Our customers thin and flatten silicon wafers and other flat parts, and want both faces true to each other without turning the work over.
We need a double-sided lapping and polishing machine for them, with two turning plates and the work held in carriers between them.

1. Volume: 40 machines a year.
2. Work: SEMI M1 wafers, 125 mm across, 0.625 mm thick, with a 42.5 mm flat. At least 30 a batch. With other carriers, single parts up to 300 mm across.
3. Result: flat and parallel within 0.003 mm.
4. Rubbing speed at the middle of the lapping track: at least 1 m/s on each face. At full speed the work must be able to spin either way relative to its path round the plates, to even out plate wear.
5. Pressure on a full batch: up to at least 0.8 N/cm², changed during the cycle, and light at its start and end.
6. Loading: lapping surface 1.0 to 1.25 m above the floor, with at least 250 mm free above it. Thin carriers are slid off outward, so nothing in their way may stand more than 5 mm above that surface.
7. Whatever is raised over the operator's hands must stay up if the air fails.
8. Water-based alumina slurry at 20 to 30 °C, recirculated, at least 25 litres. The tank is drained and cleaned weekly from outside the cabinet. Grit must stay out of bearings and drives.
9. Supplies: 380 V three-phase with neutral and earth, fused at 40 A; air at 5 to 6 bar from a G1/4 male thread.
10. Space: 2.3 x 1.7 m of floor, 3.0 m high, no floor anchors. Dry mass up to 3600 kg.
11. Taking off any quick-release cover must stop the drives.
12. The maker is a general machine builder. No press dies or permanent moulds will be bought for this volume.

---

**Thirty wafers set the plates**

A carrier with one pocket in the middle and six round it holds seven wafers. Four carriers hold 28, which is too few; five hold 35. Each has 212 teeth of module 2 and is 428 mm over its tips. With their centres on a 370 mm radius, neighbours stand 2 x 370 x sin 36° = 435 mm apart, so 7 mm is left between them.

The plates are 1112 mm across with a 380 mm bore. This 366 mm band also covers a 300 mm part. Outer wafers run 8.5 mm past the rim and 14.5 mm past the bore, so they leave no unworn ridge.

**Load cases**

- Upper plate with its hanger: about 420 kg (estimate), 4.1 kN. On 35 wafers of 122 cm² that is 0.96 N/cm², so its own weight is enough while the plate is new.
- Drag at a friction of 0.3: 0.3 x 4100 x 0.37 = 455 N m at each plate.
- The 11 kW motor gives 1650 N m for the whole train, taken at the lower plate.
- Lift: up to 11.3 kN, the cylinder's pull at 6 bar.

**Choices weighed**

| Choice | Option | Outcome |
|---|---|---|
| Driving four coaxial members | One motor for all | Carrier spin has one fixed direction; fails need 4 |
| | Four motors | All speeds free, but two more heavy gearboxes under the plates |
| | **One for plates and ring, one for the sun gear** | Spin reversible with two drives |
| Carrying the lift | One column, cantilever | 11.3 x 0.895 = 10.1 kN m at the column |
| | **Column, beam and post** | 11.3 x 0.895 x 0.775 / 1.67 = 4.7 kN m in the beam |
| Unloading | Fixed ring gear | Teeth stand 14 mm above the plate; fails need 6 |
| | **Ring gear that sinks** | Teeth end 6 mm below it |

**Four motions on one axis**

A belt and a 15:1 worm gearbox drive a countershaft 360 mm from the centre. Three gear trains leave it: 69:107 to the lower plate, 33:147 to the ring gear, and 24:48:104 to the upper plate's driver. The idler in the last one reverses it. At 50 rpm of the lower plate, the ring turns at 17 rpm and the upper plate at 18 rpm the other way. The gearbox carries 1650 x 69/107 = 1064 N m against its rated 1250. A starting peak of 2500 N m at the plate would put 1612 N m on it, so the inverter is set to stop at 1900 N m there, which is 1225 N m at the gearbox.

The sun gear has its own 1.5 kW motor. At 30 rpm the carriers orbit at 20 rpm and, relative to that orbit, spin backward at 7 rpm; with the sun standing they spin forward at 10 rpm. Between these two settings the slowest rubbing is at the lower plate with the sun at 30 rpm: 30 rpm relative at 0.37 m, or 1.16 m/s.

The shafts are nested: the hollow spindle on two taper roller bearings, the sun shaft inside it, the driver's shaft inside that. The ring runs outside the spindle housing.

**Lowering 420 kg onto thin silicon**

An air cylinder of 160 mm bore with a 40 mm rod lifts the upper plate 315 mm. At 5 bar it pulls 9.4 kN, over twice the weight. A 125 mm bore would pull 5.5 kN, with little left to part the plate from wet wafers. During lapping the same cylinder relieves the weight through a proportional regulator; a little over 2 bar floats the plate. A spherical roller bearing lets it align itself to the work.

Four hinged arms drop rollers into slots of the driver drum, so the plate can rise free of its drive. A check valve sits in the cylinder's port. Two hooks on chains also catch eye bolts in the raised plate, and bear after a 15 mm drop.

**Clearing the carriers' way**

The ring gear rides on a sleeve with three rollers on a cam. Turning the cam 60° sinks the ring 20 mm; 30° the other way raises it 10 mm. A small worm gear motor with a brake turns it.

**Slurry in, grit out**

A pump feeds a ring trough that turns with the upper plate, and 32 hoses lead from it to holes through the plate. Grooves 2 mm wide and 12 mm deep, at 40 mm pitch, spread the slurry. It drains through a sloping basin to the tank. Above the bearings, turning skirts overlap collars; at least 6 mm of overlap is left at every height of the ring. The gear train and all motors lie below; only the carriers, sun gear and ring gear mesh in the slurry.

**Materials and processes at 40 a year**

| Pieces | Material | Process, and what it asks |
|---|---|---|
| Frame | S235 | Sawn tube, welded; the bed is faced afterwards |
| Cabinet top, gear case, housing, column, beam, plate table | GJL-300 | Cast from foam patterns: no draft, raised pads for machining |
| Lapping plates | GJS-600 | Cast, machined, lapped; the lower one lifts off three pins |
| Ring drum, slurry trough | A356 | Foam-cast, turned; light, as one is lifted and the other hangs |
| Ring segments, sun gear | Stainless 420 | Hardened; segments wire-cut, sun gear hobbed |
| Large gears; pinions | GJS-600; C45 | Cast and hobbed; hobbed and hardened |
| Shafts | C45 | Turned, ground at bearing seats |
| Carriers | Spring steel, 0.5 mm | Laser-cut; thinner than the wafer |
| Deck, basin, guard, tank | 304 | Laser-cut, bent or rolled, welded |
| Panels, console shell | DC01 | Laser-cut, bent, powder-coated |

**Bought**

Motors, worm gearboxes, belt, bearings, seals, cylinder, valves, pump, oiler, hooks, levelling wedges, inverters, controller and panel instruments. Rod lock and chiller are still to be chosen.

**Order of assembly**

1. Weld the frame and screw it to four levelling wedges.
2. Set the drives on the bed, the reducer still loose.
3. Build the shafts into the gear case and lower it. The countershaft centres the reducer, which is then screwed down.
4. Fit belt, cam, sleeve and lift drive.
5. Fit electrics, air plate, tank, top, deck and basin.
6. Fit ring drum, table, sun gear, driver, lower plate, splash guard, carriers and upper plate.
7. Erect column, post, beam and cylinder; then console and panels.

**Check against the brief**

| Need | Verdict |
|---|---|
| 1 Volume | Met: no press dies or permanent moulds |
| 2 Batch, large parts | Met: 35 wafers; the band takes 300 mm |
| 3 Flat within 0.003 mm | To be tested |
| 4 Speed, spin | Met: 1.16 m/s with the sun at 30 rpm; spin reverses relative to the orbit |
| 5 Pressure | Full pressure met with a new upper plate by estimated mass, 0.96 N/cm²; 11 mm of wear takes about 60 kg off it and leaves 0.83, too close to 0.8 to rest on an estimate, so the plate must be weighed and add-on weights worked out; the light end, against cylinder friction, to be tested |
| 6 Loading | Met until the lower plate has worn by 11 mm: surface at 1128 mm; 300 mm free on the chains; the splash guard ends 6 mm below the surface, level with the sunk ring gear; 9 mm higher, it would be in the way after 2 mm of wear |
| 7 Held without air | Not yet met: holds only for a slow sink, once both hooks are latched: eye bolts carry 2 x 340 kg. A sudden 15 mm drop puts more than 2 x 4.1 = 8.2 kN on them, over their 6.7 kN: missed. The rod lock must prevent such a drop, which is still to be tested |
| 8 Slurry | 28 litres, met; 20 to 30 °C not met; the drain cock faces a latched panel and the tank slides out on runners. Grit sealing to be tested |
| 9 Supplies | Met without the chiller: 29 A, which leaves it 11 A, to be checked once it is sized; G1/4 coupling |
| 10 Space, mass | To be checked with rod lock, enclosure and chiller. Without them 2080 x 1545 x 2675 mm; about 3000 kg, to be weighed. No floor anchors, met: it stands on levelling wedges with rubber pads. For rod lock, enclosure and chiller, 220 mm of length, 155 mm of width, 325 mm of height and 600 kg are left. A chiller is too deep for either strip of floor; whether it fits inside the cabinet or at its cut-off corners is still open |
| 11 Covers | Not yet met: the three latched panels each have a switch; the loose splash guard has none |
| 12 Maker | Met: cutting, bending, welding, machining and foam-pattern casting need neither press dies nor permanent moulds |

**Weak spots I accept, save where a change is named**

- The plates are not cooled, so their shape may drift as they warm. Friction at 30 and 38 rpm adds 3.2 kW of heat, so the slurry needs a chiller, still to be sized.
- Pressure cannot exceed the plate's own weight by any useful amount.
- Plate and ring speeds keep fixed ratios.
- The hooks are engaged by turning the plate by hand. Until then only the check valve holds it, and one eye bolt alone is rated below the plate's mass. A rod lock, spring-closed whenever the plate stands raised or air fails, must hold it; its size, its release valve and the height it adds are still to be worked out.
- The rollers have 0.5 mm of play in their slots, so equal sharing among the four arms must be tested.
- The guard stops splashes, not hands; the turning plates need a risk assessment. They and the splash guard need an enclosure whose doors stop the drives when opened; run-down time decides whether they must also lock.

The model that follows has no rod lock, enclosure or chiller yet. All three must be in it before release.

design.py (build123d, millimetres) builds the pieces and their assembly, and ends with product, the parts list, where each made piece names the folder of its shop programs. Its other words: bodies: what moves as one, the first standing still; joins: how the copies of a body hold; joints: a tree, each at 0 in the pose drawn; stops: copies that meet at the end of a range; couples: gears, screws, belts and cables; followers: pushed along until they touch; order: each copy with the way it comes from, and how far; show: about six seconds of the product at work; yearly: how many are made in a year; spec: the ratings, loads, sizes and flows of such a product; drives: what moves each axis; tools: tool points with their payload; harnesses: wires and cables with their ends, holds and runs, cut to length; fills: oil, gas, sand, potting or vacuum in a vessel, not drawn. Part 1 of 10:

FILE: design.py
"""Double-sided lapping and polishing machine, 16B size, with five carriers and a four-way drive."""

from functools import cache
from itertools import accumulate
from math import acos, atan, atan2, cos, degrees, hypot, pi, radians, sin, tan
from typing import NamedTuple

from build123d import *


CUT = Mode.SUBTRACT
LOW = (Align.CENTER, Align.CENTER, Align.MIN)
FLIP = Rot(180, 0, 0)
UP, DOWN, LEFT, RIGHT, FRONT, BACK = (0, 0, 1), (0, 0, -1), (-1, 0, 0), (1, 0, 0), (0, -1, 0), (0, 1, 0)


class Screws(NamedTuple):
    """A pattern of like screws; each seat lies under a head, with z pointing out of the work."""
    d: float
    length: float
    seats: list
    norm: str = "ISO4762"


class Key(NamedTuple):
    """A DIN 6885 A key on the +x side of its shaft; z is the height of its middle. A second one lies opposite."""
    shaft: float
    b: float
    h: float
    length: float
    z: float
    count: int = 1


class Ring(NamedTuple):
    """A bearing, seal, lock nut, spacer or washer."""
    bore: float
    d: float
    b: float


class Gear(NamedTuple):
    """Normal module, teeth and helix angle, right-handed if positive."""
    m: float
    z: int
    helix: float = 0

    @property
    def r(self):
        return self.m * self.z / 2 / cos(radians(self.helix))


class Motor(NamedTuple):
    """IEC sizes: over the fins, behind the shoulder, axis to box top, box width, flange."""
    ac: float
    lb: float
    ad: float
    box: float
    flange: float = 0


class Wormbox(NamedTuple):
    """Catalogue sizes of a hollow-shaft worm gearbox."""
    centres: float
    foot: float
    high: float
    long: float
    wide: float
    hub: float
    side: float
    bore: float
    spigot: float
    pcd: float
    thread: float
    reach: float
    ratio: float


class Fan(NamedTuple):
    """A square axial fan's place on its panel, its size, depth and bore, the square of its holes, and its hub."""
    at: Location
    size: float
    deep: float
    bore: float
    holes: float
    hub: float


class Device(NamedTuple):
    """A unit on one of the rails: width, height, depth, height of its front and depth of its shoulders; the nets on its upper and lower terminals, and how far these lie before the ducts' middle."""
    rail: int
    size: tuple
    above: str
    below: str
    rise: float = 0


class Valve(NamedTuple):
    """An air valve's place and width, the sides of its coils, and its ports as (x, side, turn of the elbow)."""
    at: Location
    w: float
    coils: tuple
    ports: dict


def polar(r, angle):
    return r * cos(radians(angle)), r * sin(radians(angle))


def level(z):
    return Pos(0, 0, z)


def turn(angle):
    return Rot(0, 0, angle)


def facing_front(x, y, z):
    """A shaft that points to -y, with its local y up."""
    return Pos(x, y, z) * Rot(90, 0, 0)


def circle_of(pcd, count, start=0, at=Location()):
    return [at * turn(start + 360 * k / count) * Pos(pcd / 2, 0, 0) for k in range(count)]


def grid_of(xs, ys, at=Location()):
    return [at * Pos(x, y, 0) for x in xs for y in ys]


def pair(half, middle=0):
    return middle - half, middle + half


def centres(a, b):
    return a.r + b.r


def meshed(gear, phase, other, direction):
    """How far the other gear, which lies in that direction, is turned to mesh."""
    return direction + 180 + 180 / other.z - (phase - direction) * gear.z / other.z


# ---------------------------------------------------------------- standard sizes
CLEARANCE = {3: 3.2, 4: 4.5, 5: 5.5, 6: 6.6, 8: 9, 10: 11, 12: 13.5, 16: 17.5}
CAP_HEAD = {4: (7, 3), 5: (8.5, 4), 6: (10, 5), 8: (13, 6), 10: (16, 8), 12: (18, 10), 16: (24, 14)}  # across, key
BUTTON_HEAD = {3: (5.7, 2), 4: (7.6, 2.5), 5: (9.5, 3), 6: (10.5, 4), 8: (14, 5)}
HEX_HEAD = {6: 4, 10: 6.4, 12: 7.5}
PITCH = {3: 0.5, 4: 0.7, 5: 0.8, 6: 1, 8: 1.25, 10: 1.5, 12: 1.75, 16: 2, 24: 3}
FINE_PITCH = {8: 1, 10: 1, 12: 1, 20: 1.5, 25: 1.5, 30: 2, 40: 1.5, 60: 2, 70: 2, 150: 2, 170: 3}
NUT = {4: (7, 3.2), 8: (13, 6.8), 12: (18, 10.8), 20: (30, 18), 24: (36, 21.5)}  # ISO 4032: flats, height
SPRING_WASHER = {10: Ring(10.2, 16, 2.5), 16: Ring(16.2, 24.4, 3.5)}  # DIN 7980
KEY_DEPTH = {7: 4, 8: 5, 9: 5.5, 11: 7, 12: 7.5, 14: 9}
SLIP = 0.03  # off a shaft under a keyed hub or in a pilot
PILOT = 0.12  # off a pilot over 300 across
TIGHT = 0.03  # interference of a pressed ring, pin or key
SEAT = 0.015  # interference of a ball bearing's turning ring, k5 or M6
KEY_PLAY, KEY_ROOM = 0.02, 0.4  # beside and over a key in its hub
DRILL_POINT = 0.3  # of the diameter, at 118 degrees
LIP_LEAD = {65: (4, 4), 260: (11, 12)}  # DIN 3760, by the shaft: off its diameter, and length
JACKET_LEAD = 1, 1.4  # the same at the mouth of a seal's bore, 20 degrees
BACKLASH = 0.15  # off each gear's tooth
HOB_TIP = 0.25  # radius, in modules
HARD_CORNER, HUB_FILLET = 0.5, 1  # inside radii of keyways, and of counterbores and hubs that are hardened
G_QUARTER, G_HALF, G_THREE_QUARTERS = 13.16, 20.96, 26.44
PIPE_PITCHES = {G_QUARTER: 1.337, G_HALF: 1.814, G_THREE_QUARTERS: 1.814}  # ISO 228

# ---------------------------------------------------------------- cabinet
DECK_Z, DECK_T, DECK_EDGE = 930, 2, 18
DECK_LEFT, DECK_RIGHT, DECK_HALF, DECK_CORNER = -915, 1150, 760, -450
SLANT = (DECK_HALF - DECK_CORNER) * cos(radians(45))
SIDES = {"front": (-90, DECK_HALF), "right": (0, DECK_RIGHT), "rear": (90, DECK_HALF),
         "rear left": (135, SLANT), "left": (180, -DECK_LEFT), "front left": (225, SLANT)}  # facing, distance from the spindle
TOP_INSET, PANEL_INSET, FRAME_INSET = 4, 8, 30


def wall(side, along, z, inset):
    """A place on a side of the cabinet, inset from the deck's edge: x along it, y up, z outward."""
    facing, distance = SIDES[side]
    return turn(facing + 90) * Pos(along, inset - distance, z) * Rot(90, 0, 0)


def plan(inset):
    """The six corners of the cabinet; side k runs from corner k to the next."""
    slide, half = inset * tan(radians(22.5)), DECK_HALF - inset
    nose = DECK_HALF - (DECK_CORNER - DECK_LEFT) - slide
    return [(DECK_CORNER + slide, -half), (DECK_RIGHT - inset, -half), (DECK_RIGHT - inset, half),
            (DECK_CORNER + slide, half), (DECK_LEFT + inset, nose), (DECK_LEFT + inset, -nose)]


def member_at(side, z):
    """The start of a side's sill or rail; those at the rear are the front ones turned over."""
    if side.startswith("rear"):
        return level(z) * FLIP * member_at(side.replace("rear", "front"), 0)
    return Pos(*plan(FRAME_INSET)[list(SIDES).index(side)], z) * turn(SIDES[side][0] + 90)


MOUNT_L, MOUNT_W, MOUNT_H, MOUNT_RUBBER = 150, 115, 53, 8  # levelling wedges
TUBE, TUBE_WIDE, TUBE_WALL, TUBE_R = 60, 100, 4, 6
SILL_TOP = MOUNT_H + TUBE_WIDE
TOP_Z, TOP_FACE, TOP_SKIN, TOP_RIB, TOP_RIB_Z, TOP_BOSS = 900, DECK_Z - DECK_T, 12, 16, 865, 14
RAIL_Z = TOP_Z - TUBE
SILL_MID, RAIL_MID = MOUNT_H + TUBE_WIDE / 2, RAIL_Z + TUBE / 2
FRAME_INNER = DECK_HALF - FRAME_INSET - TUBE
BEARER_X, BEARER_TOP = (-350, 100, 560, 950), MOUNT_H + TUBE
BED_X, BED_HALF, BED_T = (-470, 1050), 400, 12
BED_Z = BEARER_TOP + BED_T
PAD, PAD_T = 120, 20
FEET = [*grid_of((BEARER_X[0] - (TUBE_WIDE + PAD) / 2,), pair(520), level(MOUNT_H)), *grid_of((BEARER_X[3] - (TUBE_WIDE + PAD) / 2,), pair(FRAME_INNER - PAD / 2), level(MOUNT_H))]
MOUNTS = [foot * turn(SIDES[side][0]) for foot, side in zip(FEET, ("front left", "rear left", "front", "rear"))]  # each is set from outside, under its sill
MOUNT_SCREWS = Screws(12, 35, [foot * level(PAD_T) for foot in FEET])
FLOOR_T, VENT_W, VENT_L, VENTS = 1.5, 8, 120, grid_of((245, 415, 680), (*range(-650, -400, 16), *range(410, 660, 16)))  # closes the frame underneath; air comes in beside the main drive

WALL_SECTION = Plane((0, 0, 0), x_dir=(0, 0, -1), z_dir=(1, 0, 0))  # on a wall or front: x into the machine, y up
PANEL_Z, PANEL_TOP, PANEL_T, PANEL_DEEP, PANEL_GAP = 105, 897, 1.5, 20, 4
SEAM_LEFT, SEAM_RIGHT, SEAM_END, SEAM_NOSE, MULLION_X = -394, 736, 350, 237, 205
SERVICE_X = (SEAM_LEFT + SEAM_RIGHT) / 2
LONG_PANEL_W, END_PANEL_W, NOSE_PANEL_W = SEAM_RIGHT - SEAM_LEFT - PANEL_GAP, 2 * SEAM_END - PANEL_GAP, 2 * SEAM_NOSE - PANEL_GAP
SERVICE = {"front": (SERVICE_X, 357, 292), "right": (0, 215, 265), "rear": (-SERVICE_X, 357, 292)}  # middle; from there to latches and rests
LATCH_Z, LATCH_W, LATCH_H, LATCH_AXIS, LATCH_CUT = 790, 28, 76, 22, (24, 70)
KEEPER_W, KEEPER_H, BRACKET_T = 40, 17, 4
REST_W, REST_LIP, REST_PLAY, PANEL_TILT = 60, 12, 3, 17.5
LATCHES = [(side, wall(side, x, LATCH_Z, PANEL_INSET)) for side, (mid, half, _) in SERVICE.items() for x in pair(half, mid)]
KEEPERS = [(side, wall(side, x, RAIL_Z, FRAME_INSET)) for side, (mid, half, _) in SERVICE.items() for x in pair(half, mid)]
RESTS = [(side, wall(side, x, PANEL_Z, FRAME_INSET)) for side, (mid, _, half) in SERVICE.items() for x in pair(half, mid)]
UPRIGHT_HOLE, UPRIGHT_HOLE_Z = 30, 780
UPRIGHT_X = (-375, MULLION_X, SEAM_RIGHT, DECK_RIGHT - FRAME_INSET - TUBE / 2)
UPRIGHTS = [(side, Pos(wall(side, x, SILL_TOP, FRAME_INSET + TUBE / 2).position) * turn(SIDES[side][0] + 90))
            for side, xs in {"front": UPRIGHT_X, "rear": [-x for x in UPRIGHT_X], "right": pair(SEAM_END), "left": pair(SEAM_NOSE)}.items() for x in xs]
LUG_W, LUG_RISE, LUG_REACH, CORNER_FIX_X, CORNER_FIX_Y = 40, 47, 60, 880, 500
FIXED_PANELS = {"Front corner panel": (("front", CORNER_FIX_X), ("right", -CORNER_FIX_Y)), "Rear corner panel": (("right", CORNER_FIX_Y), ("rear", -CORNER_FIX_X)),
                "Front slant panel": (("front left", -310), ("front left", 90)), "Rear slant panel": (("rear left", -90), ("rear left", 310)),
                "Nose panel": (("left", -160), ("left", 160))}
LUGS = [(side, wall(side, x, z, PANEL_INSET + PANEL_T) * turn(angle)) for spots in FIXED_PANELS.values() for side, x in spots
        for z, angle in ((SILL_TOP + LUG_RISE, 0), (RAIL_Z - LUG_RISE, 180))]
PANEL_WASHER = Ring(8.4, 24, 2)
PANEL_SCREWS = Screws(8, 12, [at * level(PANEL_T + PANEL_WASHER.b) for _, at in LUGS], "ISO7380")
SUPPLY_HOLE, SUPPLY_HOLES = 28, [wall("right", -642 + 44 * k, 226, PANEL_INSET) for k in range(3)]
FAN = Fan(wall("right", 525, 335, PANEL_INSET), 120, 38, 115, 105, 64)  # blows filtered air into the switch box
EXHAUST = Fan(wall("rear left", 110, 560, PANEL_INSET), 280, 80, 260, 208.5, 92)  # draws the drives' heat out
GRILLE_T, FAN_FLANGE = 8, 5
FAN_SCREWS, EXHAUST_SCREWS = (Screws(4, length, grid_of(pair(fan.holes / 2), pair(fan.holes / 2), fan.at * level(GRILLE_T))) for fan, length in ((FAN, 55), (EXHAUST, 35)))
FAN_NUTS, EXHAUST_NUTS = ([at * level(-GRILLE_T - PANEL_T - grip) * FLIP for at in screws.seats] for screws, grip in ((FAN_SCREWS, FAN.deep), (EXHAUST_SCREWS, FAN_FLANGE)))
INNER_GRILLE = EXHAUST.at * level(-PANEL_T - EXHAUST.deep) * Rot(0, 180, 0)  # the fan runs on while a panel is off
INNER_GRILLE_SCREWS = EXHAUST_SCREWS._replace(seats=grid_of(pair(EXHAUST.holes / 2), pair(EXHAUST.holes / 2), INNER_GRILLE * level(GRILLE_T)))
INNER_GRILLE_NUTS = [at * level(-GRILLE_T - FAN_FLANGE) * FLIP for at in INNER_GRILLE_SCREWS.seats]
TOP_FIX_X = (-280, 330, 970)
TOP_SCREWS = Screws(10, 20, [Pos(wall(side, x, TOP_Z - TUBE_WALL, FRAME_INSET + TUBE / 2).position) * FLIP for side, xs in
                             {"front": TOP_FIX_X, "rear": [-x for x in TOP_FIX_X], "right": (-590, 0, 590), "left": pair(80)}.items() for x in xs])
TOP_EYES = grid_of((-560, 760), pair(440), level(TOP_FACE))  # for the crane, under the deck
CRANE_THREAD, JACK_THREAD = 16, 12
INTERLOCK_W, INTERLOCK_L, TONGUE_Y, TONGUE_W, TONGUE_T, TONGUE_OUT = 31, 96, -14, 16, 3, 45.5  # guard switches
INTERLOCKS = [(side, wall(side, mid + (105 if side == "rear" else -100), RAIL_Z - BRACKET_T, PANEL_INSET + PANEL_T + TONGUE_OUT) * Rot(0, -90, 0)) for side, (mid, _, _) in SERVICE.items()]
INTERLOCK_HOLES = grid_of(pair(10), (-33,), level(INTERLOCK_W))
INTERLOCK_SCREWS = Screws(4, 35, [at * hole for _, at in INTERLOCKS for hole in INTERLOCK_HOLES])
TONGUE_HOLES = grid_of(pair(15), (0,), Pos(TONGUE_OUT, TONGUE_Y, INTERLOCK_W / 2) * Rot(0, -90, 0))
TONGUE_STUDS = [at * hole for _, at in INTERLOCKS for hole in TONGUE_HOLES]
EARTH_BOSS, EARTH_WASHER, STUD_FLANGE_T, LUG_T = Ring(8, 20, 20), Ring(8.4, 16, 1.6), 1, 1.2
TONGUE_NUTS = [at * level(STUD_FLANGE_T + TONGUE_T) for at in TONGUE_STUDS]
EARTH = Pos(800, FRAME_INNER + TUBE / 2, SILL_TOP + EARTH_BOSS.b)
EARTH_SCREW = Screws(EARTH_BOSS.bore, 16, [EARTH * level(LUG_T + EARTH_WASHER.b)])

# ---------------------------------------------------------------- gear train
DRUM_GEAR, DRUM_PINION = Gear(4, 147), Gear(4, 33)
PLATE_TEETH = 107, 69
PLATE_HELIX = degrees(acos(sum(PLATE_TEETH) / (DRUM_GEAR.z + DRUM_PINION.z)))  # both pairs share their centres
PLATE_GEAR, PLATE_PINION = Gear(4, PLATE_TEETH[0], PLATE_HELIX), Gear(4, PLATE_TEETH[1], -PLATE_HELIX)
WEB_T, WEB_HOLE, WEB_FILLET, RIM_MODULES = 16, 40, 6, 6
PLATE_HUB_D, SUN_HUB_D, CENTRE_HUB_D, SUN_NOSE = 215, 120, 90, (92, 5)
CENTRE_GEAR, IDLER, CENTRE_PINION = Gear(4, 104), Gear(4, 48), Gear(4, 24)
SUN_DRIVE_GEAR, SUN_PINION = Gear(4, 110), Gear(4, 50)
CAM_GEAR, LIFT_PINION = Gear(3, 156), Gear(3, 90)
SUN, CARRIER, ANNULUS = Gear(2, 158), Gear(2, 212), Gear(2, 582)
COUNTER_X = centres(DRUM_GEAR, DRUM_PINION)
COUNTER = Pos(COUNTER_X, 0, 0)
IDLER_R = centres(CENTRE_GEAR, IDLER)
IDLER_ANGLE = degrees(acos((IDLER_R ** 2 + COUNTER_X ** 2 - centres(IDLER, CENTRE_PINION) ** 2) / (2 * IDLER_R * COUNTER_X)))
IDLER_X, IDLER_Y = polar(IDLER_R, IDLER_ANGLE)
IDLER_TURN = meshed(CENTRE_PINION, 0, IDLER, degrees(atan2(IDLER_Y, IDLER_X - COUNTER_X)))
IDLER_AT = Pos(IDLER_X, IDLER_Y, 0)
CENTRE_MESH, CENTRE_PITCH = meshed(IDLER, IDLER_TURN, CENTRE_GEAR, IDLER_ANGLE + 180), 360 / CENTRE_GEAR.z
DRIVER_TURN = CENTRE_MESH + CENTRE_PITCH * round((24 - CENTRE_MESH) / CENTRE_PITCH)
CENTRE = turn(DRIVER_TURN)
SUN_DRIVE = Pos(-centres(SUN_DRIVE_GEAR, SUN_PINION), 0, 0)
SUN_STUB = SUN_DRIVE * turn(meshed(SUN_DRIVE_GEAR, 0, SUN_PINION, 180))
LIFT_DRIVE = Pos(-centres(CAM_GEAR, LIFT_PINION), 0, 0)
LIFT_STUB = LIFT_DRIVE * turn(meshed(CAM_GEAR, 0, LIFT_PINION, 180))

# ---------------------------------------------------------------- gear case and nested shafts
CASE_X, CASE_HALF, CASE_TOP, CASE_WALL, CASE_ROOF, CASE_FOOT, CASE_R = (-450, 620), 360, 660, 14, 22, 22, 30
CASE_PAD = CASE_TOP + 5
WINDOW_X, WINDOW_W, WINDOW_Z = pair(155), 145, (290, 582)
OIL_INLET = Pos(-150, -CASE_HALF, 630) * Rot(90, 0, 0)
CASE_SCREWS = Screws(12, 35, [Pos(x, side * (CASE_HALF + 22), BED_Z + CASE_FOOT) for side, last in ((-1, 350), (1, 470)) for x in (-260, 0, 240, last)])
CASE_DOWEL, CASE_DOWEL_L, CASE_DOWELS = 10, 30, [Pos(x, side * (CASE_HALF + 22), BED_Z + CASE_FOOT) for x, side in ((-340, -1), (540, 1))]
PIN_COLLAR = Ring(CASE_DOWEL, 14, 2)
DOWEL_LINE = (CASE_DOWELS[1].position - CASE_DOWELS[0].position).get_angle(Vector(RIGHT))
ARCH_W, ARCHES = 456, ((-78, 500), (78, 430))  # middle and top: for the sun motor, and to reach the reducer
NICHE_X, NICHE_Y, NICHE_TOP, WORM_SLOT = 385, -192, 400, 104  # the front right corner is set back, so that the belt runs dry and open, outside the case
OIL_DAM = 15  # dams across both arches and the worm's slot make a sump of the case's foot
OIL_DAMS = [Pos(x, y, BED_Z) for x, (y, _) in zip((CASE_X[0] + CASE_WALL / 2, CASE_X[1] - CASE_WALL / 2), ARCHES)]
OIL_DRAIN, OIL_DRAIN_D, OIL_TRAY, OIL_TRAY_AT = Pos(-130, -320, BED_Z), 20, (300, 220, 45), Pos(-130, -390, MOUNT_H)  # 2.7 L, drawn out to the front
CASE_EYES = grid_of((CASE_X[0] + 70, CASE_X[1] - 70), pair(CASE_HALF - 70), level(CASE_TOP))  # for the crane
FLANGE_D, FLANGE_TOP, BARREL_D, HOUSING_Z, HOUSING_TOP = 560, 690, 330, 620, 997
HOUSING_PCD, HOUSING_CORE, LOWER_SHOULDER, SHOULDER_L = 520, 286, 238, 25
HOUSING_SCREWS, HOUSING_EYES = Screws(16, 50, circle_of(HOUSING_PCD, 8, 22.5, level(FLANGE_TOP))), circle_of(HOUSING_PCD, 2, 0, level(FLANGE_TOP))
UPPER_TAPER, UPPER_TAPER_Z = Ring(180, 280, 64), 905  # 32036
LOWER_TAPER = Ring(170, 260, 57)  # 32034
LOWER_TAPER_Z = HOUSING_Z + LOWER_TAPER.b
SPINDLE_SEAL, PRELOAD_NUT, SPINDLE_NUT = Ring(260, 290, 15), Ring(170, 220, 26), Ring(150, 195, 26)
GREASE_SHIELD = Ring(PRELOAD_NUT.d + 2, BARREL_D - 4, 3)
SHIELD_SCREWS = Screws(6, 12, circle_of(296, 6, 0, level(HOUSING_Z - GREASE_SHIELD.b) * FLIP))
GREASE_WAY, GREASE_R, NIPPLE_THREAD, PLUG_THREAD, PLUG_L, PORT_DEEP = 8, 155, 10, 8, 8, 12
NIPPLES = [turn(angle) * Pos(FLANGE_D / 2, 0, LOWER_TAPER_Z + 4) * Rot(0, 90, 0) for angle in (90, 100)]  # to the lower and the upper bearing
GREASE_PLUGS = [turn(100) * at for at in (Pos(GREASE_R, 0, HOUSING_TOP), Pos(BARREL_D / 2, 0, UPPER_TAPER_Z + UPPER_TAPER.b - 4) * Rot(0, 90, 0))]
GREASE_DEPTHS = [long + GREASE_WAY / 2 + 1 for long in ((FLANGE_D - LOWER_SHOULDER) / 2, FLANGE_D / 2 - GREASE_R, HOUSING_TOP - NIPPLES[1].position.Z, (BARREL_D - UPPER_TAPER.d) / 2)]
SPINDLE_Z, SPINDLE_FACE, SPINDLE_TOP, SPINDLE_PILOT, SPINDLE_BORE = 500, 1025, 1031, 180, 115  # the seal passes over its head
PLATE_GEAR_Z, PLATE_HUB, PLATE_FACE_W = 530, 60, 50
PLATE_PINION_Z, PLATE_PINION_HUB = 490, 120
SPINDLE_KEY = Key(160, 22, 14, 56, PLATE_GEAR_Z + PLATE_HUB / 2, 2)  # two low keys, as the spindle is hollow
SUN_BEARING, SUN_NUT = Ring(80, 125, 22), Ring(70, 92, 18)  # 6016
SUN_SPACER, SUN_LOWER_SEAT, SUN_FLOAT = Ring(80.9, 88.9, SPINDLE_TOP - SPINDLE_Z - 2 * SUN_BEARING.b), SUN_BEARING.bore - 0.01, 2  # the nut clamps both inner rings; the lower outer ring meets no shoulder
SUN_SHAFT_Z, SUN_SHAFT_TOP, SUN_FLANGE, SUN_FLANGE_T, SUN_BORE = 418, 1070, 170, 28, 54
SUN_DRIVE_Z, SUN_TEETH_Z, SUN_FACE_W = 440, 450, 36
SUN_KEY = Key(75, 14, 9, 45, 470)
CENTRE_BEARING, NEEDLE_BEARING, CENTRE_NUT = Ring(50, 80, 16), Ring(50, 58, 25), Ring(40, 58, 14)  # 6010 and HK5025
NEEDLE_SEAT, NEEDLE_RACE = NEEDLE_BEARING.d - 0.05, NEEDLE_BEARING.bore - 0.04
CENTRE_PINION_Z, CENTRE_PINION_W, CENTRE_HUB, CENTRE_FACE_W = 368, 46, 100, 36
CENTRE_GEAR_Z = CENTRE_PINION_Z + CENTRE_PINION_W - CENTRE_HUB
CENTRE_KEY = Key(45, 14, 9, 90, CENTRE_GEAR_Z + CENTRE_HUB / 2, 2)
PINION_COLLAR = Ring(50, 78, 19)  # stands clear of the reducer, in which the countershaft floats endwise
COLLAR_AT, COLLAR_SEAT = COUNTER * level(CENTRE_PINION_Z - PINION_COLLAR.b), facing_front(-(PINION_COLLAR.d + PINION_COLLAR.bore) / 4, -9, PINION_COLLAR.b / 2)
COLLAR_SCREW = Screws(8, 25, [COLLAR_AT * COLLAR_SEAT])
COUNTER_BEARING, COUNTER_BEARING_Z, COUNTER_NUT, COUNTER_CAP, COUNTER_CAP_T = Ring(60, 110, 22), 640, Ring(60, 80, 16), 156, 12  # 6212
COUNTER_CAP_SCREWS = Screws(8, 25, circle_of(134, 4, 45, COUNTER * level(CASE_PAD + COUNTER_CAP_T)))
DRUM_PINION_Z, DRUM_PINION_W = 790, 68
END_WASHER, SMALL_WASHER = Ring(17.5, 70, 8), Ring(11, 44, 5)

# ---------------------------------------------------------------- motors and gearboxes
MAIN_MOTOR, SUN_MOTOR, LIFT_MOTOR = Motor(314, 505, 255, 165), Motor(174, 283, 134, 98, 200), Motor(138, 265, 112, 94, 105)  # IEC 160M, 90L, and 71 with brake
MAIN_HEIGHT, MAIN_FEET_X, MAIN_FEET_Y, MAIN_FOOT_T, MAIN_SHAFT_L = 160, pair(127), (108, 318), 18, 110
REDUCER = Wormbox(150, 170, 400, 340, 185, 200, 96, 50, 180, 215, 12, 195, 15)
SUN_BOX = Wormbox(75, 86, 205, 172, 112, 120, 57, 28, 95, 115, 8, 112.5, 20)
LIFT_BOX = Wormbox(50, 60, 144, 120, 85, 92, 43.5, 25, 70, 85, 8, 80, 80)
DRIVE_PLATE_T, REDUCER_PLATE_T, DRIVE_PLATE_W, ENTRY_L = 20, 25, 236, 8
DRIVE_Z, REDUCER_FOOT = BED_Z + DRIVE_PLATE_T, BED_Z + REDUCER_PLATE_T
REDUCER_Z = REDUCER_FOOT + REDUCER.side
REDUCER_AT = COUNTER * level(REDUCER_Z)
REDUCER_SCREWS = Screws(12, 25, circle_of(REDUCER.pcd, 4, 45, COUNTER * level(REDUCER_FOOT - 7) * FLIP))
REDUCER_PLATE_SCREWS = Screws(12, 35, [COUNTER * Pos(x, side * 195, REDUCER_FOOT) for x, side in ((-90, -1), (-90, 1), (-25, -1), (90, 1))])
# The countershaft centres the reducer and both its plates. One post through them and into a slot of the bed sets their angle, and with it the idler's centres.
LOCATOR_R, LOCATOR_D, LOCATOR_SEAT, LOCATOR_LAND, LOCATOR_SLOT, LOCATOR_SLOT_R, LOCATOR_SLOT_DEEP = 250, 40, 25, 32, (20, 26), 9, 8
LOCATOR_AT = COUNTER * Pos(0, LOCATOR_R, BED_Z)
LOCATOR_LUG = [(x, LOCATOR_R + LOCATOR_LAND, 20) for x in pair(-LOCATOR_LAND)]
IDLER_PLATE_Z = REDUCER_Z + REDUCER.side
IDLER_PLATE_SCREWS = Screws(12, 25, circle_of(REDUCER.pcd, 4, 45, COUNTER * level(IDLER_PLATE_Z + 7)))
IDLER_BEARING, IDLER_Z, IDLER_W, IDLER_STUD = Ring(40, 80, 30.2), 372, 38, 24  # 3208
IDLER_WASHER, IDLER_CLIP, IDLER_SHANK, IDLER_HUB = Ring(11, 50, 5), Ring(70, 83.5, 2.5), 25, 8  # DIN 472 circlip
MOTOR_X, MOTOR_Y, BELT_Y = 862.5, -180, -245
MOTOR_PULLEY, WORM_PULLEY, PULLEY_W, GROOVE_PITCH, GROOVE_W, GROOVES = 150, 190, 63, 19, 14, 3  # SPB
BUSH_D, BUSH_L, BUSH_TAPER = 85.5, 45, 4  # taper bush 2517
MOTOR_AT = facing_front(MOTOR_X, MOTOR_Y, DRIVE_Z + MAIN_HEIGHT)
WORM_AT = facing_front(COUNTER_X + REDUCER.centres, 0, REDUCER_Z)
BELT_RUN, BELT_RISE = MOTOR_X - WORM_AT.position.X, MOTOR_AT.position.Z - REDUCER_Z
MOTOR_KEY, WORM_KEY = Key(42, 12, 8, 100, MAIN_SHAFT_L / 2), Key(35, 10, 8, 70, 240)
MOTOR_SCREWS = Screws(12, 30, grid_of(MAIN_FEET_X, MAIN_FEET_Y, Pos(MOTOR_X, MOTOR_Y, DRIVE_Z + MAIN_FOOT_T)), "ISO4017")
SLIDE_WASHER, SLIDE_SLACK, SLIDE_TAKE_UP = Ring(13, 35, 5), 45, 25  # DIN 6340; the motor's way in, to lift the belt over both rims, and out
SLIDE_SCREWS = Screws(12, 35, grid_of(pair(90, (SLIDE_TAKE_UP - SLIDE_SLACK) / 2), (-10, 535), Pos(MOTOR_X, MOTOR_Y, DRIVE_Z + SLIDE_WASHER.b)))
SLIDE_HALF, SLIDE_WINDOW, DRAW_THREAD_L, DRAW_SOCKET, DRAW_Y = 155, 75, 22, 24, (-130, 210)
DRAW_SCREWS = Screws(10, 100, [wall("right", y, BED_Z + DRIVE_PLATE_T / 2, FRAME_INSET + TUBE - TUBE_WALL) for y in DRAW_Y], "ISO4017")  # through the end sill; they tension the belt
COUNTER_KEYS = {"reducer": Key(50, 14, 9, 160, REDUCER_Z), "centre": Key(50, 14, 9, 40, CENTRE_PINION_Z + CENTRE_PINION_W / 2),
                "plate": Key(62, 18, 11, 110, PLATE_PINION_Z + PLATE_PINION_HUB / 2), "drum": Key(50, 14, 9, 56, DRUM_PINION_Z + DRUM_PINION_W / 2)}
STAND, STAND_WALL, STAND_L = 180, 8, 150
SUN_BOX_Z = BED_Z + STAND + SUN_BOX.side
SUN_BOX_AT = SUN_DRIVE * level(SUN_BOX_Z) * turn(-90)
SUN_MOTOR_AT = SUN_BOX_AT * Pos(SUN_BOX.centres, -SUN_BOX.reach, 0) * turn(180) * Rot(90, 0, 0)
SUN_BOX_SCREWS = Screws(8, 20, circle_of(SUN_BOX.pcd, 4, 45, SUN_DRIVE * level(BED_Z + STAND - STAND_WALL) * FLIP))
STAND_SCREWS = Screws(10, 18, grid_of(pair(58), pair(58), SUN_DRIVE * level(BED_Z + STAND_WALL)))
SUN_PINION_Z, SUN_PINION_W, SUN_PINION_HUB = SUN_TEETH_Z - 2, SUN_FACE_W + 4, 70
SUN_STUB_KEYS = Key(28, 8, 7, 56, SUN_BOX_Z), Key(28, 8, 7, 56, SUN_PINION_Z + SUN_PINION_HUB / 2)
BRIDGE_TOP, BRIDGE_T, BRIDGE_W, BRIDGE_HALF, BRIDGE_FOOT = 742, 8, 110, 160, 55
LIFT_BOX_Z = BRIDGE_TOP + LIFT_BOX.side
LIFT_BOX_AT = LIFT_DRIVE * level(LIFT_BOX_Z) * turn(-90)
LIFT_MOTOR_AT = LIFT_BOX_AT * Pos(LIFT_BOX.centres, -LIFT_BOX.reach, 0) * turn(180) * Rot(90, 0, 0) * turn(-90)  # its terminal box lies sideways, clear of the basin
LIFT_BOX_SCREWS = Screws(8, 20, circle_of(LIFT_BOX.pcd, 4, 45, LIFT_DRIVE * level(BRIDGE_TOP - BRIDGE_T) * FLIP))
BRIDGE_SCREWS = Screws(10, 25, grid_of(pair(35), pair(BRIDGE_HALF + 35), LIFT_DRIVE * level(CASE_PAD + BRIDGE_T)))
STAND_DOWELS, BRIDGE_DOWELS = grid_of((30,), pair(58), SUN_DRIVE * level(BED_Z)), grid_of((0,), pair(BRIDGE_HALF + 35), LIFT_DRIVE * level(CASE_PAD))  # these set the centres of the sun's and the lift's gears
DOWELS = [CASE_DOWELS[0] * level(-CASE_DOWEL_L - 2), *(at * level(-sunk) for places, sunk in ((STAND_DOWELS, BED_T - 1), (BRIDGE_DOWELS, 20)) for at in places)]

# ---------------------------------------------------------------- ring gear lift
THRUST_WASHER = Ring(331, 440, 2)
CAM_Z, CAM_FLOOR, CAM_TOP, CAM_D, CAM_FACE_W = FLANGE_TOP + THRUST_WASHER.b, 702, 762, 430, 20
LIFT_STUB_KEYS = Key(25, 8, 7, 56, LIFT_BOX_Z), Key(25, 8, 7, 25, CAM_Z + 5)
LIFT_PINION_Z = CAM_Z - 10
RAMPS, RAMP_SPAN, RAMP_RISE, RAMP_AT, RAMP_R = 3, 105, 1 / 3, 67.5, 180  # degrees, mm a degree, the roller's place on its ramp
CAM_HIGH, CAM_LOW, CAM_OVERRUN = -30, 60, 3  # raises the ring gear 10, or sinks it 20
CAM_RANGE = (CAM_HIGH - CAM_OVERRUN, CAM_LOW + CAM_OVERRUN)
STOP_PIN, STOP_PIN_L, STOP_PIN_R, STOP_PIN_ANGLE, STOP_SLOT, STOP_SLOT_DEEP = 12, 35, 207, -90, 13, 11  # runs in a slot under the cam
STOP_PIN_AT = Pos(*polar(STOP_PIN_R, STOP_PIN_ANGLE), CASE_PAD)
CAM_ROLLER = Ring(12, 32, 15)
ROLLER_Z = CAM_FLOOR + RAMP_RISE * RAMP_AT + CAM_ROLLER.d / 2 / cos(atan(degrees(RAMP_RISE) / (RAMP_R - CAM_ROLLER.b / 2)))
RAMP_PLACES = circle_of(0, RAMPS, 60)
CAM_ROLLERS = [at * Pos(RAMP_R, 0, ROLLER_Z) * Rot(0, 90, 0) for at in RAMP_PLACES]
SLEEVE_Z, SLEEVE_D, SLEEVE_PLAY, FORK_L, FORK_W, FORK_PLAY = 760, 390, 0.1, 28, 26, 0.1
GUIDE_KEY = Key(BARREL_D, 20, 12, 80, 808)
LIFT_GREASE_WAY, LIFT_GREASE_DEEP, CAM_NIPPLE_Z, SLEEVE_NIPPLE_Z, SLEEVE_GROOVE = 5, 38, 720, 792, Ring(BARREL_D, BARREL_D + 3, 6)
CAM_NIPPLES, SLEEVE_NIPPLES = ([at * Rot(0, 90, 0) for at in places] for places in (circle_of(CAM_D, RAMPS, 90, level(CAM_NIPPLE_Z)), circle_of(SLEEVE_D, 2, 80, level(SLEEVE_NIPPLE_Z))))
CAM_GREASE_HOLES, CAM_GREASE_RISE = [at * FLIP for at in circle_of(2 * RAMP_R, RAMPS, 90, level(CAM_Z))], CAM_NIPPLE_Z - CAM_Z + 3  # over the thrust washer's slots
DRUM_BEARING, DRUM_GEAR_Z, DRUM_FACE_W, DRUM_Z = Ring(360, 440, 38), 812, 34, 870
DRUM_PCD, DRUM_FOOT_T = 465, 18
BEARING_COVER, SLEEVE_WIPER = Ring(BARREL_D + 3, 486, 2), Ring(BARREL_D - SLEEVE_PLAY, 346, 7)  # over the drum's bearing, and on top of the lift's slide
DRUM_SCREWS, DRUM_JACKS = Screws(10, 35, circle_of(DRUM_PCD, 8, 22.5, level(DRUM_Z + DRUM_FOOT_T + BEARING_COVER.b))), circle_of(DRUM_PCD, 2, 0, level(DRUM_Z + DRUM_FOOT_T))
SLEEVE_TOP, SLEEVE_CLIP, DRUM_RETAINER, DRUM_RECESS = 880, Ring(354, 369, 2.5), Ring(426, 484, 4), Ring(490, 545, 20)
RETAINER_SCREWS = Screws(6, 16, circle_of(DRUM_PCD, 8, 0, level(DRUM_GEAR_Z - DRUM_RETAINER.b) * FLIP))

# ---------------------------------------------------------------- sensors and drip oiling
SENSOR_D, SENSOR_L, SENSOR_THREAD_L, SENSOR_GAP, SENSOR_OUT, SENSOR_NUT, SENSOR_STAND_W = 12, 60, 42, 1.5, 22, (17, 4), 44
FLAG_ANGLE, FLAG_R, FLAG_Z, SPEED_SENSOR_Z = 75, 265, 742, 805
FLAG_SCREW = Screws(12, 65, [turn(FLAG_ANGLE) * Pos(FLAG_R, 0, FLAG_Z) * Rot(0, 90, 0)], "ISO4017")  # its head meets a sensor with the ring high, low, and at its working height
LIMIT_STANDS = [turn(FLAG_ANGLE + angle) * Pos(FLAG_R + HEX_HEAD[FLAG_SCREW.d] + SENSOR_GAP + SENSOR_OUT, 0, CASE_PAD) for angle in (CAM_HIGH, CAM_LOW, 0)]
SPEED_STAND = COUNTER * turn(60) * Pos(DRUM_PINION.r + DRUM_PINION.m + SENSOR_GAP + SENSOR_OUT, 0, CASE_PAD)  # counts the drum pinion's teeth
SENSOR_STANDS, SENSOR_STAND_HOLES = [*LIMIT_STANDS, SPEED_STAND], grid_of((28,), pair(12), level(BRACKET_T))
SENSORS = [at * level(z - CASE_PAD) * Rot(0, 90, 0) for at, z in zip(SENSOR_STANDS, (FLAG_Z, FLAG_Z, FLAG_Z, SPEED_SENSOR_Z))]
SENSOR_STAND_SCREWS = Screws(6, 16, [at * hole for at in SENSOR_STANDS for hole in SENSOR_STAND_HOLES])
MANIFOLD_W, MANIFOLD_L, MANIFOLD_H, OIL_WAY, OIL_SEAL, OIL_SEAL_DEEP = 36, 66, 20, 5, Ring(8, 12, 2), 1.5
MANIFOLD = Pos(OIL_INLET.position.X, -314, CASE_PAD + MANIFOLD_H / 2)
MANIFOLD_SCREWS = Screws(5, 30, [MANIFOLD * Pos(11 * side, 27 * side, MANIFOLD_H / 2) for side in (-1, 1)])
PIPE_D, PIPE_WALL, PIPE_BEND, PIPE_PITCH, PIPE_GRIP, PIPE_HOLE, METERING_L, DRIP = 4, 0.75, 12, 16, 7, 20, 27, 5
MANIFOLD_PLUG, MANIFOLD_INLET = MANIFOLD * facing_front(0, -MANIFOLD_L / 2, 0), MANIFOLD * Pos(0, -PIPE_PITCH / 2, -MANIFOLD_H / 2)
GALLERY, GALLERY_L = 6, MANIFOLD_L / 2 + PIPE_PITCH + 2 * OIL_WAY
OIL_POINTS = {  # the outlet's side and place; the pinion, and where its teeth take the oil
    "plate": (1, 1, PLATE_PINION, COUNTER * turn(-105) * level(SPINDLE_KEY.z + PLATE_FACE_W / 2 + 2)), "drum": (1, 0, DRUM_PINION, COUNTER * turn(-90) * level(DRUM_PINION_Z + DRUM_PINION_W)),
    "idler": (1, -1, IDLER, IDLER_AT * turn(30) * level(IDLER_Z + IDLER_W)), "sun": (-1, 0, SUN_PINION, SUN_DRIVE * turn(-78) * level(SUN_PINION_Z + SUN_PINION_W)),
    "lift": (-1, 1, LIFT_PINION, LIFT_DRIVE * turn(-45) * level(CAM_Z + CAM_FACE_W))}
OIL_OUTLETS = {name: MANIFOLD * Pos(side * MANIFOLD_W / 2, k * PIPE_PITCH) * Rot(0, side * 90, 0) for name, (side, k, _, _) in OIL_POINTS.items()}
OIL_DRIPS = {name: (at * Pos(gear.r, 0, DRIP)).position for name, (_, _, gear, at) in OIL_POINTS.items()}
PIPE_HOLES = [Pos(x, y, CASE_TOP) for x, y, z in OIL_DRIPS.values() if z < CASE_TOP]
PIPE_CLAMPS = [MANIFOLD * Pos(370, 0), Pos(COUNTER_X + 110, -40, MANIFOLD.position.Z) * turn(90)]
PIPE_CLAMP_HOLES = grid_of((0,), pair(PIPE_PITCH / 2), level(MANIFOLD_H / 2))
PIPE_CLAMP_SCREWS = Screws(5, 30, [at * hole for at in PIPE_CLAMPS for hole in PIPE_CLAMP_HOLES])

# ---------------------------------------------------------------- working area
PLATE_D, PLATE_BORE, PLATE_T, PLATE_CHAMFER, WORK_Z = 1112, 380, 50, 2, 1128
SLURRY_GROOVE, SLURRY_GROOVE_DEEP, SLURRY_GROOVE_PITCH, SLURRY_GROOVE_COUNT = 2, 12, 40, 28
SLURRY_GROOVES = [SLURRY_GROOVE_PITCH * (k - (SLURRY_GROOVE_COUNT - 1) / 2) for k in range(SLURRY_GROOVE_COUNT)]
RIM_EYES, RIM_EYE_DEEP = [at * Rot(0, 90, 0) for at in circle_of(PLATE_D, 4, 0, level(WORK_Z - (PLATE_T + SLURRY_GROOVE_DEEP) / 2))], 34  # to turn it over
TABLE_TOP, TABLE_T, TABLE_HUB_T, TABLE_RIBS = WORK_Z - PLATE_T, 16, 20, 12
TABLE_LIP, TABLE_SHED = Ring(250, 270, 16), 1049  # the lip rises round the screws, inside the sun seat's skirt; the slurry runs off outside it
TABLE_PCD, TABLE_HUB = 220, level(SPINDLE_FACE + TABLE_HUB_T)
TABLE_SCREWS, TABLE_JACKS = Screws(12, 40, circle_of(TABLE_PCD, 8, 22.5, TABLE_HUB)), circle_of(TABLE_PCD, 4, 0, TABLE_HUB)
DRIVE_PIN, DRIVE_PIN_L, DRIVE_HOLE, DRIVE_HOLE_DEEP, DRIVE_PINS = 20, 35, 20.5, 22, circle_of(1020, 3, 45, level(TABLE_TOP))  # the lower plate lifts off them
FACE_EYES, FACE_PLUG_L = grid_of(pair(280), pair(280), level(WORK_Z)), 20  # for eye bolts, in the middle of four lands; plugged in use
DRUM_D, DRUM_NECK, DRUM_PILOT, DRUM_FLOOR, DRUM_WALL, DRUM_RIM_T = 1270, 520, 420, 970, 12, 22
# The table's skirt overlaps the drum's neck, and the drum's skirt the basin's collar, over the whole lift of the ring.
NECK_TOP, NECK_GAP, NECK_ROOF, TABLE_SKIRT_Z, DRUM_SKIRT_Z = 1025, 7, 1040, 997, 925
TEETH_TOP, TEETH_SUNK, SEGMENT_T, SEGMENT_D, SEGMENTS = 1142, 9, 30, 1250, 6
SEGMENT_Z = TEETH_TOP - SEGMENT_T
SEGMENT_SCREWS = Screws(8, 35, circle_of(1210, 4 * SEGMENTS, 7.5, level(TEETH_TOP - TEETH_SUNK)))
SUN_Z, SUN_PILOT, SUN_SEAT_D, SUN_SKIRT_Z = 1112, 230, 300, 1055
SUN_BOSS_D, SUN_BOSS_TOP, SUN_SEAT_SUNK, CENTRE_SEAL = 160, 1158, 15, Ring(65, 85, 10)  # the boss rises inside the driver's skirt
SUN_SEAT_SCREWS = Screws(10, 90, circle_of(130, 6, 0, level(SUN_BOSS_TOP - SUN_SEAT_SUNK)))
SUN_SCREWS = Screws(8, 35, circle_of(265, 4, 45, level(TEETH_TOP - TEETH_SUNK)))
CARRIER_T, POCKET_R, POCKET_PLAY = 0.5, 132, 0.5
WAFER_D, WAFER_T, WAFER_FLAT = 125, 0.625, 42.5  # SEMI M1 wafer of 125 mm
CARRIERS = [turn(72 * k) * Pos(centres(SUN, CARRIER), 0, WORK_Z) * turn(-72 * k * ANNULUS.z / CARRIER.z) for k in range(5)]
POCKETS = [Location(), *circle_of(2 * POCKET_R, 6)]
GUARD_D, GUARD_T, GUARD_Z, GUARD_TOP, GUARD_SEAM, SEAM_GAP = 1316, 2, 909, 1122, -45, 0.5
BASIN_D, BASIN_T, BASIN_Z, BASIN_FLOOR_T, BASIN_COLLAR, BASIN_COLLAR_TOP, BASIN_RIM, BASIN_RIM_T = GUARD_D + 6, 2, 894, 3, 570, 945, GUARD_D + 86, 6
BASIN_FALL, BASIN_WALL_Z, BASIN_COLLAR_Z, WELD_PLAY = 1.2, 875, 883, 0.2  # the floor slopes to the drain by this angle, between wall and collar
DRAIN_R, DRAIN_ANGLE, DRAIN_D, SPOUT_L = 620, 114, 50, 60
DRAIN, SPOUT_Z = Pos(*polar(DRAIN_R, DRAIN_ANGLE)), BASIN_Z - (DRAIN_R + DRAIN_D / 2) * tan(radians(BASIN_FALL)) - SPOUT_L
BASIN_FLOOR_AT = level(BASIN_Z) * turn(DRAIN_ANGLE) * Rot(0, BASIN_FALL, 0)
GUARD_REST, GUARD_RESTS = (12, 30), circle_of(BASIN_D - 2 * BASIN_T, 4, DRAIN_ANGLE + 45, level(GUARD_Z))

# ---------------------------------------------------------------- upper plate
DRIVER_D, DRIVER_Z, DRIVER_TOP, DRIVER_SEAT, DRIVER_HUB, DRIVER_SLOTS, SLOT_W, SLOT_DEEP = 220, 1146, 1318, 1296, 90, 12, 22.5, 14
DRIVER_HUB_Z = SUN_BOSS_TOP + 4
DRIVER_KEY = Key(50, 14, 9, 125, (DRIVER_HUB_Z + DRIVER_SEAT) / 2)
SHAFT_ENDS = [CENTRE * level(DRIVER_SEAT), COUNTER * level(DRUM_PINION_Z + DRUM_PINION_W)]
END_SCREWS = Screws(16, 40, [at * level(END_WASHER.b + SPRING_WASHER[16].b) for at in SHAFT_ENDS])
STUB_ENDS = [SUN_STUB * level(SUN_BOX_Z - SUN_BOX.hub / 2) * FLIP, SUN_STUB * level(SUN_PINION_Z + SUN_PINION_HUB),
             LIFT_STUB * level(LIFT_PINION_Z) * FLIP, LIFT_STUB * level(LIFT_BOX_Z + LIFT_BOX.hub / 2)]
STUB_SCREWS = Screws(10, 25, [at * level(SMALL_WASHER.b + SPRING_WASHER[10].b) for at in (*STUB_ENDS, IDLER_AT * level(IDLER_Z + IDLER_BEARING.b))])
UPPER_Z = WORK_Z + WAFER_T
HEAD = turn(DRIVER_TURN - 45) * level(UPPER_Z + PLATE_T)  # the upper plate's back; what it carries is measured from here
HEAD_Z = HEAD.position.Z
HUB_D, HUB_BORE, HUB_T, HUB_SPIGOT = 700, 250, 22, 3
HUB_SCREWS = Screws(12, 40, circle_of(640, 8, 43, HEAD * level(HUB_T)))
POST_D, POST_L, POST_PCD, POST_STUD, POST_STUD_L, POST_FLATS = 24, 180, 520, 16, 20, (21, 12, 30)  # spanner flats: across, from, to
POSTS = circle_of(POST_PCD, 6, 30, HEAD * level(HUB_T))
HANGER_D, HANGER_T = 560, 20
HANGER = HEAD * level(HUB_T + POST_L + HANGER_T)  # the hanger plate's top
TROUGH_D, TROUGH_LOW, TROUGH_HIGH, TROUGH_WALL, TROUGH_FLOOR, TROUGH_FLANGE_T = 650, -15, 45, 6, 10, 8
POST_SCREWS = Screws(12, 50, circle_of(POST_PCD, 6, 30, HANGER * level(TROUGH_FLANGE_T)))
HOOK_R, HANDLE_D, HANDLE_L, HANDLE_STUD, HANDLE_STUD_L, HANDLE_TAPPED = 500, 20, 102, 12, 20, 27
HANDLES, PLATE_EYES = circle_of(2 * HOOK_R, 4, 0, HEAD), [at * turn(-45) for at in circle_of(2 * HOOK_R, 2, 105, HEAD)]
HOSE_D, HOSE_BORE, HOSE_R, HOSE_SETS, BARB_HEX, BARB_TAIL, BARB_THREAD, BARB_TAPPED, FEED_HOLE = 9, 6, 303, 8, 5, 20, 10, 11, 8
HOSE_ROUTES = {"outer": (-5, 492, 8, 0), "inner": (6.25, 228, 8, HUB_T), "second": (17.5, 322, 28, HUB_T), "third": (28.75, 410, 39, 0)}  # angle at the ring; radius, angle and height at the plate
RING_BARBS = [at * FLIP for start, *_ in HOSE_ROUTES.values() for at in circle_of(2 * HOSE_R, HOSE_SETS, start, HANGER * level(TROUGH_LOW))]

PLATE_BARBS = [at for _, r, angle, z in HOSE_ROUTES.values() for at in circle_of(2 * r, HOSE_SETS, angle, HEAD * level(z))]
HOSES = circle_of(0, HOSE_SETS, 0, HEAD)
LOCK_R, LOCK_H, LOCK_BAR, LOCK_PIN, LOCK_ROLLER, ROLLER_STUD_L = 155, 38, 20, 10, Ring(10, 22, 13), 23  # track roller KR22
ROLLER_SHANK_L, ROLLER_SEAT_L = 11, 12  # the plain part of the KR22 stud, 10 h7, and its reamed seat, 10 H7; the M10 x 1 lies behind them
LOCKS = circle_of(2 * LOCK_R, 4, 45, HEAD * level(HUB_T))
LOCK_PIVOT = level(LOCK_H) * Rot(90, 0, 0)
LOCK_REACH = LOCK_R - DRIVER_D / 2
ROLLER_SEAT = Rot(0, -90, 0) * level(LOCK_REACH)
LOCK_W, LOCK_FOOT, LOCK_FOOT_T, LOCK_TOP, LOCK_FORK, LOCK_EYE, LOCK_RELIEF = 40, 88, 12, LOCK_H + 14, LOCK_BAR + 0.4, LOCK_PIN + 0.1, (18, 2, 6.5)
LOCK_HOLES = grid_of((0,), pair(32), level(LOCK_FOOT_T))
LOCK_SCREWS = Screws(8, 25, [at * hole for at in LOCKS for hole in LOCK_HOLES])
SWIVEL_BEARING, SWIVEL_D, SWIVEL_H, SWIVEL_SEAT, SWIVEL_FLANGE, SWIVEL_FLANGE_T = Ring(40, 80, 23), 110, 78, 60, 170, 16  # 22208
SWIVEL_SCREWS = Screws(10, 35, circle_of(142, 6, 0, HANGER * level(SWIVEL_FLANGE_T)))
DISC_D, DISC_T = 460, 10
DISC_SCREWS = Screws(8, 20, circle_of(90, 4, 45, HANGER * level(SWIVEL_H + DISC_T)), "ISO7380")
STEM_D, STEM_Z, STEM_TOP = 50, HANGER.position.Z + SWIVEL_SEAT, 1550
STEM_FLATS = 46, 50, 75
ROD_D, ROD_THREAD, ROD_ENGAGED, ROD_NUT = 40, 30, 45, (46, 60)
NOZZLE_ANGLE, NOZZLE_ARM_T, NOZZLE_DROP, NOZZLE_D, NOZZLE_L, NOZZLE_THREAD_L, NOZZLE_HEX = 125, 4, 29, 16, 90, 22, (22, 10)
FEED_D, FEED_BORE, TAIL_L = 12, 8, 26  # slurry hose
NOZZLE_ARM_AT = turn(NOZZLE_ANGLE) * level(STEM_TOP)
NOZZLE_AT = NOZZLE_ARM_AT * Pos(HOSE_R, 0, NOZZLE_ARM_T - NOZZLE_DROP)

# ---------------------------------------------------------------- bridge
COLUMN_X, COLUMN_D, COLUMN_BORE, COLUMN_NECK, COLUMN_FOOT, COLUMN_FOOT_T = 895, 200, 140, 180, 290, 18
COLUMN = Pos(COLUMN_X, 0, 0)
COLUMN_SCREWS = Screws(16, 45, circle_of(250, 6, 0, COLUMN * level(TOP_FACE + COLUMN_FOOT_T)))
BEAM_LEFT, BEAM_HALF, BEAM_UNDER, BEAM_TOP, BEAM_KNEE, BEAM_SLOPE, BEAM_WALL = -815, 100, 1942, 2020, 330, 17, 12
BEAM_SEAT, BEAM_SEAT_L, BEAM_PAD, BEAM_PAD_X = 1928, 150, 2036, (-235, 170)
BOSS_BLEND_R = 60
BOSS_D, BOSS_Z, BOSS_TOP, CAP_T = 230, 1757, 2060, 34
CAP_SCREWS = Screws(10, 40, circle_of(160, 4, 45, COLUMN * level(BOSS_TOP + CAP_T - 11)))
CAP_WAY, CAP_WAY_Z, SPOT_FACE, CAP_WAYS = 7, 15, 22, {159: 33, 173: 57, 187: 60, 201: 60}  # angle, and the radius at which each way ends
CAP_PORTS = [COLUMN * turn(angle) * Pos(BOSS_D / 2 - 2, 0, BOSS_TOP + CAP_WAY_Z) * Rot(0, 90, 0) for angle in CAP_WAYS]
CAP_INLETS = [COLUMN * Pos(*polar(r, angle), BOSS_TOP) * FLIP for angle, r in list(CAP_WAYS.items())[:2]]
CAP_RISER, CAP_POCKET, CAP_POCKET_R = (8, 20), ((-82, -24), (-42, -3), (0, 24)), 10  # the air's way up; the sockets' leads turn down in the pocket
MAINS_GLAND_AT, COLUMN_SOCKET_AT = (COLUMN * turn(angle) * Pos(COLUMN_D / 2 - 2, 0, z) * Rot(0, 90, 0) for angle, z in ((-25, 1480), (50, 990)))
MAINS_D, GLAND_THREAD, GLAND_L, AIR_TUBE, FITTING_L, FITTING_STOP, SOCKET_L = 18, 25, 30, 8, 24, 5, 14
COLUMN_PORTS = (MAINS_GLAND_AT, GLAND_THREAD, 40), (COLUMN_SOCKET_AT, G_QUARTER, SPOT_FACE)  # with their threads and spot faces
COVER_X, COVER, COVER_T, COVER_Z = 570, 120, 10, BEAM_TOP + 3
COVER_SCREWS = Screws(6, 20, grid_of(pair(48, COVER_X), pair(48), level(COVER_Z + COVER_T)), "ISO7380")
CLIP_W, CLIP_T, CLIP_EYE, FEED_ANGLE, THROTTLE_THREAD = 15, 2, Pos(17, 0, 8.5) * Rot(-90, 0, 0), 125, 20  # the slurry hose's way up the back
THROTTLE_AT = COLUMN * turn(FEED_ANGLE) * Pos(180, 0, DECK_Z)  # on the deck behind the column, so that the feed is set while it runs
